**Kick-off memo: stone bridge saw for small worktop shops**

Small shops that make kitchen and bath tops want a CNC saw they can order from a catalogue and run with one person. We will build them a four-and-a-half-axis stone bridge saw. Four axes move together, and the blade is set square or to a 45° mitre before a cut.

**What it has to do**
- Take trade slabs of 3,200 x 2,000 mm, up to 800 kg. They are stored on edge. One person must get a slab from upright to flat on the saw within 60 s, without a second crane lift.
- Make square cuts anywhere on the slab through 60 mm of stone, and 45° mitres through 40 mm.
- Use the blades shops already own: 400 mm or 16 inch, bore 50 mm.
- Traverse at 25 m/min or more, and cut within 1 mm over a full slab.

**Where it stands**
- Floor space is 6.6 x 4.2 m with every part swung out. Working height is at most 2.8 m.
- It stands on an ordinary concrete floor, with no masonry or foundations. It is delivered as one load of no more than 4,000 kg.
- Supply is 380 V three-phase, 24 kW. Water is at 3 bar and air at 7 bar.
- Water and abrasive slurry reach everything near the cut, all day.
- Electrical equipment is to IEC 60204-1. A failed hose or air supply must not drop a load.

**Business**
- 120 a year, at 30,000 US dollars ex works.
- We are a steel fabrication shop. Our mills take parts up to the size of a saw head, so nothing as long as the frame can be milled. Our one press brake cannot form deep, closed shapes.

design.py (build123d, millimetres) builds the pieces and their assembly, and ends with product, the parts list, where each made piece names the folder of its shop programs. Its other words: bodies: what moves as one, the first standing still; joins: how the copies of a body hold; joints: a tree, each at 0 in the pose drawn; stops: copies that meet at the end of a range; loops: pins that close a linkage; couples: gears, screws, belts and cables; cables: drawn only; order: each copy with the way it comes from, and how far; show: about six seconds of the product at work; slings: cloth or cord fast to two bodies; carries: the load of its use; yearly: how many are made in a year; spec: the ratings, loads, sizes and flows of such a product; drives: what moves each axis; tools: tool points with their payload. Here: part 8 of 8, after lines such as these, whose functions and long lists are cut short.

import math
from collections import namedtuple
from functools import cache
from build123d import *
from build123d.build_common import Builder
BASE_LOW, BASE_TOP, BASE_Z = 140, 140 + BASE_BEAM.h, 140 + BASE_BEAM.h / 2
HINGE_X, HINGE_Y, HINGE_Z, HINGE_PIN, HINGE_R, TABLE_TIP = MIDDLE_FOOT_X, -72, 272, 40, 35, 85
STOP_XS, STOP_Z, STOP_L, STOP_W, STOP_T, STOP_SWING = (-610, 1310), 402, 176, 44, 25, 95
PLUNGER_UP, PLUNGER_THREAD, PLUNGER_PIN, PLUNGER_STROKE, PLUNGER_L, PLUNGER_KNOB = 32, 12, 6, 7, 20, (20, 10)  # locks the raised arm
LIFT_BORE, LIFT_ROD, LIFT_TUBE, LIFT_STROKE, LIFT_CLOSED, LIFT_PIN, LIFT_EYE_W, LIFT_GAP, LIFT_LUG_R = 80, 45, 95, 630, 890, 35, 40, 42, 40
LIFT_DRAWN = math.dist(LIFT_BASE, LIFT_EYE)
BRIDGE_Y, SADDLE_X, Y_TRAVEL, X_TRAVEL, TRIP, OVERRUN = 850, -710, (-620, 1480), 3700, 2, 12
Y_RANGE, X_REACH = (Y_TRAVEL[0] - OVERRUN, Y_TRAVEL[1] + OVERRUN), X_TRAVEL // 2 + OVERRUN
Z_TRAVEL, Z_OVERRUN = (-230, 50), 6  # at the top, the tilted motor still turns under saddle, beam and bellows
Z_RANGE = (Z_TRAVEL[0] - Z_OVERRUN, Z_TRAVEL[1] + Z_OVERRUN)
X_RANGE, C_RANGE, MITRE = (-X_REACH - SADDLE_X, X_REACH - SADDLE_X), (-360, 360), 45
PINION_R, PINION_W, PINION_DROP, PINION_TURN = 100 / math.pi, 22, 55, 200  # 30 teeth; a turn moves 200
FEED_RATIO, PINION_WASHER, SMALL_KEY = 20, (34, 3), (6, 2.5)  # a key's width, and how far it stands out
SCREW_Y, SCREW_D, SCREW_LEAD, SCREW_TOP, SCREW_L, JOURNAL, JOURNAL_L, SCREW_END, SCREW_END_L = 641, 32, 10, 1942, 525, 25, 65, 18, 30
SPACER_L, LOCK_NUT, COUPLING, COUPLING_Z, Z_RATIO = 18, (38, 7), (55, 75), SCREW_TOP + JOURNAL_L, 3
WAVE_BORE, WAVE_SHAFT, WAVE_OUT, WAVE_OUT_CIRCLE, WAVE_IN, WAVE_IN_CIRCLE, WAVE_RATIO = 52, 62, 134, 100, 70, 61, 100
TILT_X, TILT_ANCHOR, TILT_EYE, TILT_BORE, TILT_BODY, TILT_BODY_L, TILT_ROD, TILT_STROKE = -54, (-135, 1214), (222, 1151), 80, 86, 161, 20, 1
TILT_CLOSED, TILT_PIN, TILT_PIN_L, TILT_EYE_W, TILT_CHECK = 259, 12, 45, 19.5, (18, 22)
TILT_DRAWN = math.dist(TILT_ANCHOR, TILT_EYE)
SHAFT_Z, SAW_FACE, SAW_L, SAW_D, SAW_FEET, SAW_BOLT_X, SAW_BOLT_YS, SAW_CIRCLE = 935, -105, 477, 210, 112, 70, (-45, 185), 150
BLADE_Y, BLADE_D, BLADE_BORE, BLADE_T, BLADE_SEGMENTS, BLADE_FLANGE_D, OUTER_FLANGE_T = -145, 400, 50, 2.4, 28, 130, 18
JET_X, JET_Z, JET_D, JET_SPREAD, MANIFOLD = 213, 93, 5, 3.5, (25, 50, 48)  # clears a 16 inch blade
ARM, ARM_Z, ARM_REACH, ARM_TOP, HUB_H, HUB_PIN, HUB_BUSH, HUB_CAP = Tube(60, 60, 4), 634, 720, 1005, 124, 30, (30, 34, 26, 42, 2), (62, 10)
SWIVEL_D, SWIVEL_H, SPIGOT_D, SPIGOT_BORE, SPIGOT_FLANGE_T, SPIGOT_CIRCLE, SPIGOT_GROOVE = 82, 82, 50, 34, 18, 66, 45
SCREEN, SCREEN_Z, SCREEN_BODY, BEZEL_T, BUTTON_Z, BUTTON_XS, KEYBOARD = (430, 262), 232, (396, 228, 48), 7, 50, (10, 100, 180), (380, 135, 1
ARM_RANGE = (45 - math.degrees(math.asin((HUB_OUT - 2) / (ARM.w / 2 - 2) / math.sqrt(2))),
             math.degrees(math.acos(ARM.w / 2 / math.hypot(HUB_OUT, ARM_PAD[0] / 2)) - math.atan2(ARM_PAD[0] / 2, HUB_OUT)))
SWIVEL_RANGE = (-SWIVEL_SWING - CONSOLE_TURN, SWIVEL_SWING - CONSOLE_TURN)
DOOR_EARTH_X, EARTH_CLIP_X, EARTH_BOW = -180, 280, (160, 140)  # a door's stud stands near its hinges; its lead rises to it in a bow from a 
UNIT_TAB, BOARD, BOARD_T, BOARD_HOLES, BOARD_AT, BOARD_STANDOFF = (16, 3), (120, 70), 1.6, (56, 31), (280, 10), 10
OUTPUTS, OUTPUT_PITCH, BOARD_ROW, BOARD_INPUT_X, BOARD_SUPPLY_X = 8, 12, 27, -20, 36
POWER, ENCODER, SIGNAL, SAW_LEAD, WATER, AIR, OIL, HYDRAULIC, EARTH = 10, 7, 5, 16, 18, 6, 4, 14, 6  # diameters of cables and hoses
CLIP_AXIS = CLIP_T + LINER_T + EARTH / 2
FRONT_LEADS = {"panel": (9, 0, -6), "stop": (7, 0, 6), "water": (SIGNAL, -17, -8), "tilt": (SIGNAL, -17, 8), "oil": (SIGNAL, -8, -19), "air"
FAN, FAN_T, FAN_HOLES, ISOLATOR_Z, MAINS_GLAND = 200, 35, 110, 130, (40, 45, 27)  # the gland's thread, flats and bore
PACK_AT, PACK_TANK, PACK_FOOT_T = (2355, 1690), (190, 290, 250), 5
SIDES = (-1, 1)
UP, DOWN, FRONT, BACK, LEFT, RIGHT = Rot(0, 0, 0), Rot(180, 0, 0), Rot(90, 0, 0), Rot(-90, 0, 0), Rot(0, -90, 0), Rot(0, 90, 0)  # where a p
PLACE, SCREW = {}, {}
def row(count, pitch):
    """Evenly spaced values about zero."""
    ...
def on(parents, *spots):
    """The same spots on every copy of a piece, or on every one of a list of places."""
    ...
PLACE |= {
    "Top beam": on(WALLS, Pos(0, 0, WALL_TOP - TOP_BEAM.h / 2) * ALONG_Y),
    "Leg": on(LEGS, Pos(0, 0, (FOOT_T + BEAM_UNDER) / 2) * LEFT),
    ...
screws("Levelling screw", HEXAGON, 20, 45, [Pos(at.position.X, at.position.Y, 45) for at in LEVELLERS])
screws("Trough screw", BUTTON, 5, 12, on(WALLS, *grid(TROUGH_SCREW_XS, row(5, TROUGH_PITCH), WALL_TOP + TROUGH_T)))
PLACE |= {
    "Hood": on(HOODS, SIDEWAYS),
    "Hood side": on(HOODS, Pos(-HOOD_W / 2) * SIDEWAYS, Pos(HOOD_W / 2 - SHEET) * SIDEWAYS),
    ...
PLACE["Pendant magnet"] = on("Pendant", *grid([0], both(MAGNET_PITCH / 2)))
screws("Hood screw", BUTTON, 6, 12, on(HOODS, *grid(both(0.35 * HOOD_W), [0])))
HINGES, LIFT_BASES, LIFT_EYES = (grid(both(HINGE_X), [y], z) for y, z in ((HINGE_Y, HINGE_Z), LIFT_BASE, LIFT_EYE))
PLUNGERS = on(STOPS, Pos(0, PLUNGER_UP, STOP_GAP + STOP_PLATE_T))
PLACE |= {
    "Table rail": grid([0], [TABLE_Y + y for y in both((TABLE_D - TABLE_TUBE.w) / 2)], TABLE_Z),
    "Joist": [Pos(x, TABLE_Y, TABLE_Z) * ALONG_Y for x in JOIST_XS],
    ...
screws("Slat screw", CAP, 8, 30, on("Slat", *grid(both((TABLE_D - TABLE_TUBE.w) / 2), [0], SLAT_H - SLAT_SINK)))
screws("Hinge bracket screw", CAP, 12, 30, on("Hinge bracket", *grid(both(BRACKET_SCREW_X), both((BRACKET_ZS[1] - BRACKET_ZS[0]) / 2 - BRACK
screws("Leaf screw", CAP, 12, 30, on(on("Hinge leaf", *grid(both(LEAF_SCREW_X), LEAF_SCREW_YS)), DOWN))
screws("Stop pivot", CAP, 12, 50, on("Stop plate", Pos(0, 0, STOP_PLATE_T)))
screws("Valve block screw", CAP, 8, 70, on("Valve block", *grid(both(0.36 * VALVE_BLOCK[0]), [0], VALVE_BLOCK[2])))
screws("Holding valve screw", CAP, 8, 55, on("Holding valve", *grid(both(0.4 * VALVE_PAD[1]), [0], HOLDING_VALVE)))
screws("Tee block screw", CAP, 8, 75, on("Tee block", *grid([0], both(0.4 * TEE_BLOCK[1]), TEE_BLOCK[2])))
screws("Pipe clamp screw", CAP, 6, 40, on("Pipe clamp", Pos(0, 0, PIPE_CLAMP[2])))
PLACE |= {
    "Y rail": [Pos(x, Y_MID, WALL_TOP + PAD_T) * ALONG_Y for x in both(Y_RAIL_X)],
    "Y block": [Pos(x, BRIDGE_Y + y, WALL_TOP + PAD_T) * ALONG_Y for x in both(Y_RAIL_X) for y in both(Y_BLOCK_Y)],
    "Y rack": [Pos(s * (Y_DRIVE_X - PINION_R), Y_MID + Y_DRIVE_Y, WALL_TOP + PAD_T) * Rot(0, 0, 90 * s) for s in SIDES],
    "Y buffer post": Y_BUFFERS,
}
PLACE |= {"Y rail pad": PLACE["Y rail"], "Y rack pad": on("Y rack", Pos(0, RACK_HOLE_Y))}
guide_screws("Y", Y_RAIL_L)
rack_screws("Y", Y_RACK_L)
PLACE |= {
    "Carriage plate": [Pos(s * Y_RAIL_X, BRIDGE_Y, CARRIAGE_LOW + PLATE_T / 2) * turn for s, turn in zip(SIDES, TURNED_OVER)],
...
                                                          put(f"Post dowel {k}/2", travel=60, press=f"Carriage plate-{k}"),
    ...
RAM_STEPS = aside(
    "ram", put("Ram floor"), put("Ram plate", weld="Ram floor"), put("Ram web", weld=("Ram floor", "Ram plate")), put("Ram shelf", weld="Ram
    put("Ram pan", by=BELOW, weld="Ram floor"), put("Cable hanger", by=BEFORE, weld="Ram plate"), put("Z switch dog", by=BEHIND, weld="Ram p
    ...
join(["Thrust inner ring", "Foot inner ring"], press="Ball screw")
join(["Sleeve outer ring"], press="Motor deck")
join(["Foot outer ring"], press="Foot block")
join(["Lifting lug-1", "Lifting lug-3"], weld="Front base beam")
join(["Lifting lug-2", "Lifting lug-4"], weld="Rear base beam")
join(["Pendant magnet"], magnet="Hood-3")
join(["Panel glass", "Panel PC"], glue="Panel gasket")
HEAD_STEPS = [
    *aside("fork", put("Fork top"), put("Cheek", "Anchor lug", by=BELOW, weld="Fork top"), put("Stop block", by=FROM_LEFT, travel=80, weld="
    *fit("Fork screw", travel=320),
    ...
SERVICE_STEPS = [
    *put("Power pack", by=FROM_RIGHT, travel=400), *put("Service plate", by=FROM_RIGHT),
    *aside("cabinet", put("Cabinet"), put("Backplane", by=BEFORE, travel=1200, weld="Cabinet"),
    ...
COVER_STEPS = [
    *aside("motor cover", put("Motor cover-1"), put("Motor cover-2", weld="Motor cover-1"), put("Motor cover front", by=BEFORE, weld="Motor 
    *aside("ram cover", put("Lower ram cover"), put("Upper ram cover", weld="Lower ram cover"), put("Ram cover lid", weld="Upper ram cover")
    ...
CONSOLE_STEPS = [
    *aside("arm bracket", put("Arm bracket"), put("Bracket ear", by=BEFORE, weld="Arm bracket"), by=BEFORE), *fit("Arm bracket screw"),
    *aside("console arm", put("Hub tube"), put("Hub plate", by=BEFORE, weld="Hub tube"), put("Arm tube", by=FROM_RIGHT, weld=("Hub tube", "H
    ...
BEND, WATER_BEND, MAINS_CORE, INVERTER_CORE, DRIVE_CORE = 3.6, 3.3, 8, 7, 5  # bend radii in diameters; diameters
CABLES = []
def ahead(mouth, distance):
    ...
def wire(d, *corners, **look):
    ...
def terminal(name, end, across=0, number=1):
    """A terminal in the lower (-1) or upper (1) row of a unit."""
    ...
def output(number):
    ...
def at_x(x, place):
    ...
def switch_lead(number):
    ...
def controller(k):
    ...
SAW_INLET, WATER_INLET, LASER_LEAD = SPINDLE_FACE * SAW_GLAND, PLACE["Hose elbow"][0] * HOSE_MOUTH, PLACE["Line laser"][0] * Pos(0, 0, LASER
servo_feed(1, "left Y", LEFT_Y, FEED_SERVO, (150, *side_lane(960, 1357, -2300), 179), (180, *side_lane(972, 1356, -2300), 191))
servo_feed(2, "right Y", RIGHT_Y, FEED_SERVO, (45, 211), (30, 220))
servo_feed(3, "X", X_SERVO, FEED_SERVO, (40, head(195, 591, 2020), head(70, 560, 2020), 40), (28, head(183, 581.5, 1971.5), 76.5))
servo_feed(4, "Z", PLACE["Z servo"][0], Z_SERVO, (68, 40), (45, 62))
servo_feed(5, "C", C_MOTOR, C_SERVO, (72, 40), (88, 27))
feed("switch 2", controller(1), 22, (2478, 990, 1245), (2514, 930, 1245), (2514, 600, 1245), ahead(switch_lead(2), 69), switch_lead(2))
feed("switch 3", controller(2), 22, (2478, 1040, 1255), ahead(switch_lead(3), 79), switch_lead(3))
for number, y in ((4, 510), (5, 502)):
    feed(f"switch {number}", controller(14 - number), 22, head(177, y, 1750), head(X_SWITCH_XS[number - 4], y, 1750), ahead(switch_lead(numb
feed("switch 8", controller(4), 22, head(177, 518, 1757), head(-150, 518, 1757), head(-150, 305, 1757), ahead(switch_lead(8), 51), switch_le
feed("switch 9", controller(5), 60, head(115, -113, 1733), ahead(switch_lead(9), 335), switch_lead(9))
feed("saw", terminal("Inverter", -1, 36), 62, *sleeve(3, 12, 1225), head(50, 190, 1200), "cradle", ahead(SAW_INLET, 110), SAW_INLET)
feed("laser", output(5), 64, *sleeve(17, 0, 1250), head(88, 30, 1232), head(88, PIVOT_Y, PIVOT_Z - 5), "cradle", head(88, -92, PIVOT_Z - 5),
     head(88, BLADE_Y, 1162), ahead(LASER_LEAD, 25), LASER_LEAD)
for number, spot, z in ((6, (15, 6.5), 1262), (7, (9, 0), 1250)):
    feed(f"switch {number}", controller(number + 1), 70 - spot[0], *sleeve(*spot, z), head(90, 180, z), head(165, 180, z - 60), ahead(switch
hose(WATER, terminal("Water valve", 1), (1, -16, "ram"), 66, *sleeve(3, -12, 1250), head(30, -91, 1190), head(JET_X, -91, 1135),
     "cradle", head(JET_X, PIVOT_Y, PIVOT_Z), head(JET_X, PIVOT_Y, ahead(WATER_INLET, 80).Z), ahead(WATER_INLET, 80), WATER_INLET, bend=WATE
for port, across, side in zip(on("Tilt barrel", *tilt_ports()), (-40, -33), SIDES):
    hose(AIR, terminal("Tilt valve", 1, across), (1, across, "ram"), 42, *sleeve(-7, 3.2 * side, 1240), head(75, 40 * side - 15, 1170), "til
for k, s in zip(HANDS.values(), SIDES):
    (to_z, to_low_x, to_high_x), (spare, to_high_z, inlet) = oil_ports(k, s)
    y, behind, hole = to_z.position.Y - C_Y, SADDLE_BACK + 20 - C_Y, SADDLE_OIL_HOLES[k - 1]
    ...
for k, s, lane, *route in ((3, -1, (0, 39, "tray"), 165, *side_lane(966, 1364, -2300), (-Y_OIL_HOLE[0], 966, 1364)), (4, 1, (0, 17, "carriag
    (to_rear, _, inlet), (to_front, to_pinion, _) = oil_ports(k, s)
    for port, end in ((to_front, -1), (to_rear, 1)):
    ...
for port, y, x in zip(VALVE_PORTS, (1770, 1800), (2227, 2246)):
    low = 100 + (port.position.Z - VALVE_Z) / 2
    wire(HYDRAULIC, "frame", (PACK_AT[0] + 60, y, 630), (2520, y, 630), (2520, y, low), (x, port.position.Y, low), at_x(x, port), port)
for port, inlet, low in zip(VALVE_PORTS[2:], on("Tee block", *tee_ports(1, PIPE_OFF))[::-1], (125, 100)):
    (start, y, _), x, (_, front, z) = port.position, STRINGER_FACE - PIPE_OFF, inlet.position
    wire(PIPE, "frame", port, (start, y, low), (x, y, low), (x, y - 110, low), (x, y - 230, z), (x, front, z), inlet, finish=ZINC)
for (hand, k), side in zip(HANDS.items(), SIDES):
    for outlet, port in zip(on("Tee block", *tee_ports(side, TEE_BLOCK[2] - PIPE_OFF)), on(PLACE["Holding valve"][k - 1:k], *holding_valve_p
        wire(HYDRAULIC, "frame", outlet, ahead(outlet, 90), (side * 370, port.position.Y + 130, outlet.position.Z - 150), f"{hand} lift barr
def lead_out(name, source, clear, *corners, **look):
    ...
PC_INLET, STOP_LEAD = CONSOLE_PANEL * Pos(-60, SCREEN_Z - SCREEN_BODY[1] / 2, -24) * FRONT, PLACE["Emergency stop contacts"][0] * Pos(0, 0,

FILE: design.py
for name, source, target, reach in (("panel", terminal("Motion controller", -1, -48), PC_INLET, 170), ("stop", terminal("Safety relay", 1), STOP_LEAD, 45)):
    dz = FRONT_LEADS[name][2]
    inlet, upright = PLACE["Arm tube"][0] * ARM_INLET * Pos(0, -dz), SWIVEL * Pos(-dz)
    lead_out(name, source, 60, ahead(inlet, 390) - Vector(25, 0, 230), ahead(inlet, 240) - Vector(25, 0, 65),  # slack for the arm's swing hangs behind the leg
             "console arm", ahead(inlet, 60), ahead(inlet, -ARM.w / 2), ahead(upright, ARM_Z + dz - ARM_TOP), upright,
             "console", ahead(upright, SWIVEL_H + SPIGOT_FLANGE_T + 36), *([CONSOLE * Pos(BUTTON_XS[1], 140, 36)] if dz > 0 else []), ahead(target, reach), target)
for name, side in (("Start button", -8), ("Mode selector", 8)):
    contacts, stop = PLACE[f"{name} contacts"][0] * Pos(0, 0, 45), STOP_LEAD * Pos(side, 12)
    wire(4, "console", stop, ahead(stop, 22), ahead(contacts, 22), contacts)
wire(4, "console", CONSOLE_SHELF * Pos(0, KEYBOARD[1] / 4), CONSOLE_SHELF * Pos(0, KEYBOARD[1] / 4, -40), ahead(PC_INLET * Pos(-40), 160), PC_INLET * Pos(-40))
for name, source, target in (("water", output(1), terminal("Water valve", 1, 18)), ("tilt", output(2), terminal("Tilt valve", -1, 30)), ("oil", output(4), terminal("Oil pump", 1, 30)),
                             ("air", controller(0), terminal("Air unit", -1, 12))):
    lead_out(name, source, 30, at_x(2450, target), target)
lead_out("table switch", controller(3), 30, (2500, 1720, 125), (2150, 1720, 125), (2000, 1905, 125), (0, 1905, 125), ahead(switch_lead(1), 168), switch_lead(1))
lead_out("pump", terminal("Pump starter", -1), 50, (2560, 1645, 740), (PACK_AT[0] + 130, 1645, 740))
lead_out("table valve", output(7), 30, (2500, 1785, 720), (PACK_AT[0] + 32, 1785, 720))

# ---- supplies from the floor, and the wiring on the plates
wire(MAINS_GLAND[2], "frame", (MAINS_IN.position.X, 900, 14), (*point(MAINS_IN)[:2], 14), ahead(MAINS_IN, 25 - ISOLATOR.position.Z + BASE_TOP))
for d, inlet, x, finish in ((WATER, terminal("Water valve", -1), 2520, "black rubber"), (10, terminal("Air unit", -1, -12), 2480, "#2060c0 plastic")):
    wire(d, "frame", (x, 700, d / 2), (x, inlet.position.Y, d / 2), at_x(x, inlet), inlet, finish=finish)
wire(AIR, "frame", terminal("Air unit", 1), at_x(2400, terminal("Air unit", 1)), at_x(2400, terminal("Tilt valve", -1, -54)), terminal("Tilt valve", -1, -54), finish="#2060c0 plastic")
for phase in row(3, 1):
    source, target = ISOLATOR * Pos(0, 14 * phase, -75), terminal("Circuit breaker", 1, 18 * phase)
    wire(MAINS_CORE, "frame", source, ahead(source, -75), ahead(target, 160), target)
FAN_LEAD = VENTS[0] * Pos(0, 98, -FAN_T)

wire(4, "frame", output(6), at_x(FAN_LEAD.position.X, output(6)), ahead(FAN_LEAD, FAN_LEAD.position.Y - output(6).position.Y), FAN_LEAD)
EARTH_WIRE, EARTH_WAYS = "#a8b820 plastic", [terminal("Terminal rail", -1, across) for across in (66, 78, 90, 102, 114)]
wire(MAINS_CORE, "frame", ISOLATOR * Pos(16, 0, -75), ISOLATOR * Pos(16, 0, -130), ahead(EARTH_WAYS[4], 130), EARTH_WAYS[4], finish=EARTH_WIRE)
CABINET_LUG, *DOOR_LUGS = on(PLACE["Earth lug"][1:], Pos(0, -26, 3.5) * FRONT)
wire(EARTH, "frame", EARTH_WAYS[1], ahead(EARTH_WAYS[1], 60), CABINET_LUG * Pos(0, 106, 164), ahead(CABINET_LUG, 54), CABINET_LUG, finish=EARTH_WIRE)
# The doors' leads are fine-stranded. They lie on the floor as far as their clips; the bow above each clip pays out as its door opens, and stays clear of the seal.
for source, clip, lug, end, s in zip(EARTH_WAYS[2:], on("Cable clip", Pos(0, 0, CLIP_AXIS)), DOOR_LUGS, ENDS, SIDES):
    (x, y, z), start = clip.position, source.position.Y
    floor = [(x - 60, start - 60, z), (x - 60, y, z)] if s < 0 else [(x - 60, y, z)]
    bow = (x + 70, y, z), (x + 80, y - s * EARTH_BOW[0], z + 50), (x + 100, y - s * EARTH_BOW[0], z + EARTH_BOW[1])
    wire(EARTH, "frame", source, ahead(source, 60), *floor, clip, *bow, f"{end} door", ahead(lug, 65), lug, finish=EARTH_WIRE)
lead_out("earth", EARTH_WAYS[0], 40, FRAME_EARTH * Pos(0, -130, 3.5), FRAME_EARTH * Pos(0, -26, 3.5), finish=EARTH_WIRE)
RAIL_WAYS = [terminal("Terminal rail", 1, across) for across in row(20, 12)]


def cores(d, source, target, count=3):
    """Single cores from a row of terminals to another; each row is a unit, its end, its middle and the unit's number."""
    return [(d, *[terminal(name, end, middle + across, number) for name, end, middle, number in (source, target)]) for across in row(count, 16)]


def drive_ways(end, across):
    return [terminal("Servo drive", end, across, number) for number in range(1, 6)]


def daisy_chain(first, ways_in, ways_out):
    return [(SIGNAL, a, b) for a, b in zip([first, *ways_out], ways_in)]


LINKS = [
    *cores(MAINS_CORE, ("Circuit breaker", -1, 0, 1), ("Mains filter", -1, 0, 1)), *cores(MAINS_CORE, ("Mains filter", 1, 0, 1), ("Main contactor", 1, 0, 1)),
    *cores(MAINS_CORE, ("Main contactor", -1, 0, 1), ("Main contactor", -1, 0, 2)), *cores(MAINS_CORE, ("Main contactor", 1, 0, 2), ("Branch breakers", 1, -20, 1)),
    *cores(INVERTER_CORE, ("Branch breakers", -1, -46, 1), ("Inverter", -1, -36, 1)), *cores(DRIVE_CORE, ("Branch breakers", -1, 6, 1), ("Terminal rail", -1, -126, 1)),
    *cores(MAINS_CORE, ("Mains filter", 1, 60, 1), ("Branch breakers", 1, 54, 1), 2), (6, terminal("Branch breakers", -1, 54), terminal("Power supply", -1, -18)),
    *[(8, way_out, way_in) for way_out, way_in in zip(RAIL_WAYS[1:], drive_ways(-1, 18))], (8, RAIL_WAYS[0], terminal("Pump starter", 1)),
    # 24 V
    (6, terminal("Power supply", -1, 18), RAIL_WAYS[16]), (SIGNAL, RAIL_WAYS[12], terminal("Motion controller", -1, 60)), (SIGNAL, RAIL_WAYS[18], terminal("Safety relay", -1, 18)),
    (SIGNAL, RAIL_WAYS[14], PLACE["Output board"][0] * Pos(BOARD_SUPPLY_X, BOARD_ROW, BOARD_T)), *daisy_chain(RAIL_WAYS[10], drive_ways(1, 24)[::-1], drive_ways(1, -24)[::-1]),
    # stop circuit: both contactors, the controller, and the braking command with both channels of safe torque off
    *[(SIGNAL, terminal("Safety relay", -1, across), terminal("Main contactor", -1, 30, number)) for number, across in ((1, -18), (2, -6))],
    (SIGNAL, terminal("Safety relay", 1, -12), controller(6)), (SIGNAL, terminal("Safety relay", -1, 6), terminal("Inverter", -1, 72)),
    *daisy_chain(terminal("Safety relay", 1, 12), drive_ways(-1, -18)[::-1], drive_ways(-1, -29)[::-1]),
    # commands and the bus
    (4, terminal("Motion controller", -1), PLACE["Output board"][0] * Pos(BOARD_INPUT_X, BOARD_ROW, BOARD_T)), (SIGNAL, terminal("Motion controller", -1, -24), terminal("Pump starter", 1, 12)),
    *daisy_chain(terminal("Motion controller", -1, -60), [*drive_ways(1, 18)[::-1], terminal("Inverter", 1, 36)], drive_ways(1, -18)[::-1]),
]
for k, (d, a, b) in enumerate(LINKS):
    wire(d, "frame", a, at_x(2486 + 4 * (k % 5), a), at_x(2486 + 4 * (k % 5), b), b, finish="#404448 plastic")

# ================================================================== joints and drives
ALONG = {"X": [1, 0, 0], "Y": [0, 1, 0], "Z": [0, 0, 1]}
# The table tips only when the head stands beside it at the rear, upright and turned edgewise.
# With the head tilted, the controller ends X 100 sooner on the side to which the motor's tail points, so that it clears the wall,
# and Z 44 sooner at the bottom, so that the blade goes no deeper than upright. The head tilts, and turns while tilted, only with X 100 short of both ends.
# While the blade runs it limits the feed force to 1200 N, which is 730 N m on the C bearing (800 allowed) and 175 N m on the C drive.
PARKED = {"Y": Y_TRAVEL[1], "X": X_RANGE[0] + OVERRUN, "Z": Z_TRAVEL[1], "C": 90, "A": 0}


def joint(name, kind, on_body, moves, at, axis, span=None, **more):
    return {"name": name, "type": kind, "on": on_body, "moves": moves, "at": point(at), "axis": axis, **({"range": list(span)} if span else {}), **more}


def rotor(name, on_body, at):
    return joint(name, "hinge", on_body, name, at, ALONG["Z"])


def cylinder(name, on_body, barrel, closed, stroke, drawn):
    return [joint(f"{name} swing", "hinge", on_body, f"{name} barrel", barrel, ALONG["X"]),
            joint(f"{name} stroke", "slide", f"{name} barrel", f"{name} rod", barrel, way(barrel), (closed - drawn, closed + stroke - drawn))]


def geared(follows, drive, ratio, *between):
    return {"follows": follows, "drive": drive, "ratio": ratio, "between": list(between), "unit": True}


JOINTS = [
    joint("Y", "slide", "frame", "bridge", PLACE["Y block"][0], ALONG["Y"], Y_RANGE),
    joint("X", "slide", "bridge", "saddle", PLACE["X block"][0], ALONG["X"], X_RANGE),
    joint("Z", "slide", "saddle", "ram", PLACE["Z block"][0], ALONG["Z"], Z_RANGE),
    joint("C", "hinge", "ram", "fork", WAVE, ALONG["Z"], C_RANGE),
    joint("A", "hinge", "fork", "cradle", PIVOT, ALONG["X"], (0, MITRE)),
    joint("blade", "hinge", "cradle", "spindle", SPINDLE_FACE, way(SPINDLE_FACE)),
    joint("table", "hinge", "frame", "table", HINGES[0], ALONG["X"], (0, TABLE_TIP), after=PARKED),
    *[rotor(f"{feed} {part}", "saddle" if feed == "X" else "bridge", at) for feed, at in zip(FEEDS, FEED_DRIVES) for part in ("pinion", "rotor")],
    rotor("Z screw", "ram", Z_DRIVE), rotor("Z rotor", "ram", Z_DRIVE), rotor("C input", "ram", WAVE), rotor("C rotor", "ram", C_MOTOR),
    *cylinder("tilt", "fork", PLACE["Tilt barrel"][0], TILT_CLOSED, TILT_STROKE, TILT_DRAWN),
    *[part for hand, at in zip(HANDS, PLACE["Lift barrel"]) for part in cylinder(f"{hand} lift", "frame", at, LIFT_CLOSED, LIFT_STROKE, LIFT_DRAWN)],
    *[joint(f"{hand} slab stop", "hinge", "table", f"{hand} slab stop", at, way(at), (0, STOP_SWING), after={f"{hand} stop plunger": PLUNGER_STROKE})
      for hand, at in zip(HANDS, PLACE["Slab stop"])],
    *[joint(f"{hand} stop plunger", "slide", "table", f"{hand} stop plunger pin", at, way(at), (0, PLUNGER_STROKE), holds_by=[f"Stop plunger-{k}", f"Stop plunger pin-{k}"])
      for (hand, k), at in zip(HANDS.items(), PLUNGERS)],
    joint("console arm", "hinge", "frame", "console arm", HUB, ALONG["Z"], ARM_RANGE, holds_by=["Hub cap-1", "Hub bush-2"]),
    joint("console", "hinge", "console arm", "console", SWIVEL, ALONG["Z"], SWIVEL_RANGE, holds_by=["Swivel knob stud-1", "Swivel spigot-1"]),
    *[joint(f"{end} door", "hinge", "frame", f"{end} door", DOOR_HINGES[2 * k - 1], [0, 0, s], (0, 180), after={f"{end} door lock": 90}, lifts_off=True) for (end, k), s in zip(ENDS.items(), SIDES)],
    *[joint(f"{end} door lock", "hinge", f"{end} door", f"{end} door lock", at, way(at), holds_by=[f"Door lock-{k}", f"Door lock spindle-{k}"]) for (end, k), at in zip(ENDS.items(), LOCKS)],
]
STOP_PAIRS = {
    "Y": (("Carriage plate-1", "Buffer-1"), ("Carriage plate-1", "Buffer-2")),
    "X": (("Striker-1", "Buffer-5"), ("Striker-2", "Buffer-6")),
    "Z": (("Nut bracket-1", "Z buffer-1"), ("Nut bracket-1", "Z buffer-2")),
    "A": (("Cradle ear-2", "Stop screw-1"), ("Cradle ear-2", "Stop screw-2")),
    "table": (("Joist-2", "Rest pad-1"),),
    **{f"{hand} slab stop": ((f"Slab stop-{k}", f"Stop bar-{2 * k - 1}"), (f"Slab stop-{k}", f"Stop bar-{2 * k}")) for hand, k in HANDS.items()},
    **{f"{hand} stop plunger": ((f"Stop plunger pin-{k}", f"Stop plunger-{k}"),) * 2 for hand, k in HANDS.items()},
    "console arm": (("Hub plate-1", "Arm bracket-1"), ("Arm tube-1", "Arm bracket-1")),
    "console": (("Swivel stop screw-1", "Swivel lug-1"),) * 2,
    **{f"{end} door": ((f"Door seal-{k}", "Door frame-1"), (f"Cabinet door-{k}", "Door frame-1")) for end, k in ENDS.items()},
}
COUPLES = [
    *[geared(f"{feed} pinion", feed[-1], sense * 360 / PINION_TURN, pinion, pinion.replace("pinion", "rack")) for (feed, pinion), sense in zip(FEEDS.items(), (-1, 1, -1))],
    *[geared(f"{feed} rotor", f"{feed} pinion", FEED_RATIO, f"Feed reducer input-{k}", f"Feed reducer output-{k}") for k, feed in enumerate(FEEDS, 1)],
    geared("Z screw", "Z", 360 / SCREW_LEAD, "Ball screw-1", "Ball nut-1"),
    geared("Z rotor", "Z screw", Z_RATIO, "Z reducer input-1", "Z reducer output-1"),
    geared("C input", "C", -WAVE_RATIO, "Wave reducer input-1", "Wave reducer output-1"),
    {"follows": "C rotor", "drive": "C input", "between": ["Small pulley-1", "Large pulley-1"], "belt": "Toothed belt-1"},
]
DRIVES = [
    {"joint": "Y", "by": ["Feed servo-2", "Feed servo shaft-2"], "rated": 5600, "peak": 14000, "speed": 500},  # both Y motors together, of which one is named
    {"joint": "X", "by": ["Feed servo-3", "Feed servo shaft-3"], "rated": 2800, "peak": 7000, "speed": 500},
    {"joint": "Z", "by": ["Z servo-1", "Z servo shaft-1"], "rated": 12000, "peak": 24000, "speed": 165, "brake": True},
    {"joint": "C", "by": ["C servo-1", "C servo shaft-1"], "rated": 234, "peak": 700, "speed": 120},
    # At 0 degrees. At 45 the cylinder presses the cradle on its stop with 500 N m; less the cradle's weight, that stands 1.9 kN on the blade.
    {"joint": "A", "by": ["Tilt barrel-1", "Tilt rod-1"], "rated": 300, "peak": 300, "speed": 30},
    {"joint": "blade", "by": ["Saw motor-1", "Saw shaft-1"], "rated": 49, "peak": 110, "speed": 17580},
    # Both cylinders at 60 bar, of which one is named; the brake is the counterbalance valve on each
    {"joint": "table", "by": ["Lift barrel-1", "Lift rod-1"], "rated": 16800, "peak": 16800, "speed": 2.3, "brake": True},
]
CUT = -190

product = {
    "name": "Four-and-a-half-axis stone bridge saw",
    "yearly": 120,
    "pieces": PIECES,
    "bodies": {body: copies(*names) for body, names in BODIES.items()},
    "joins": JOINS,
    "joints": JOINTS,
    "stops": [{"joint": j["name"], "at": at, "between": list(pair)} for j in JOINTS for at, pair in zip(j.get("range", ()), STOP_PAIRS.get(j["name"], ()))],
    "loops": [{"between": ["tilt rod", "cradle"], "at": point(TILT_PINS[1]), "axis": ALONG["X"]},
              *[{"between": [f"{hand} lift rod", "table"], "at": point(at), "axis": ALONG["X"]} for hand, at in zip(HANDS, LIFT_EYES)]],
    "couples": COUPLES,
    "slings": [*[[copy, "frame", "bridge"] for copy in copies("Concertina bellows Y front", "Concertina bellows Y rear", "Cable drag chain Y")],
               *[[copy, "bridge", "saddle"] for copy in copies("Concertina bellows X left", "Concertina bellows X right", "Cable drag chain X")],
               *[[copy, "saddle", "ram"] for copy in copies("Cable drag chain Z", *Z_COVERS)]],
    "drives": DRIVES,
    "tools": [{"on": "Blade-1", "at": point(C_AXIS * Pos(0, BLADE_Y, SHAFT_Z - BLADE_D / 2)), "payload_kg": 0}],
    "carries": [{"on": copies("Slat"), "newtons": 7850}],
    # Screws on bridge, saddle, ram and head are set with medium thread locker
    # The rail and rack pads are levelled on shims to 0.3 and stitch-welded; after stress relief they are ground, drilled and pinned in line on the weldment.
    # A maker with a gantry mill would mill them from thicker bars
    "order": FRAME_STEPS + TABLE_STEPS + BEAM_STEPS + RAM_STEPS + HEAD_STEPS + SERVICE_STEPS + COVER_STEPS + CONSOLE_STEPS,
    "cables": CABLES,
    "show": [
        {"move": PARKED, "seconds": 0.7},
        {"move": {"table": TABLE_TIP}, "seconds": 0.9},
        {"move": {"table": 0}, "seconds": 0.9},
        {"move": {"Y": 0, "X": -600, "C": 0}, "seconds": 0.6},
        {"move": {"Z": CUT, "blade": -720}, "seconds": 0.4},
        {"move": {"X": 2000, "blade": -3600}, "seconds": 1.2, "steady": True},
        {"move": {"Z": 0, "C": 90, "A": MITRE, "X": 1200, "Y": -200, "blade": -4320}, "seconds": 0.7},
        {"move": {"Z": CUT + 50, "blade": -5040}, "seconds": 0.3},
        {"move": {"Y": 1200, "blade": -7200}, "seconds": 0.9, "steady": True},
    ],
    "spec": {"grams": 3500000, "volts": 380, "watts": 24000,
             "flows": [{"of": "water", "bar": 3, "in": point(WATER_INLET * Pos(0, 0, -3)), "out": point(GUARD * Pos(JET_X - MANIFOLD[0] / 2 + 1, JET_Z, LASER_OUT + side * JET_SPREAD)), "bore": 4}
                       for side in SIDES]},
}
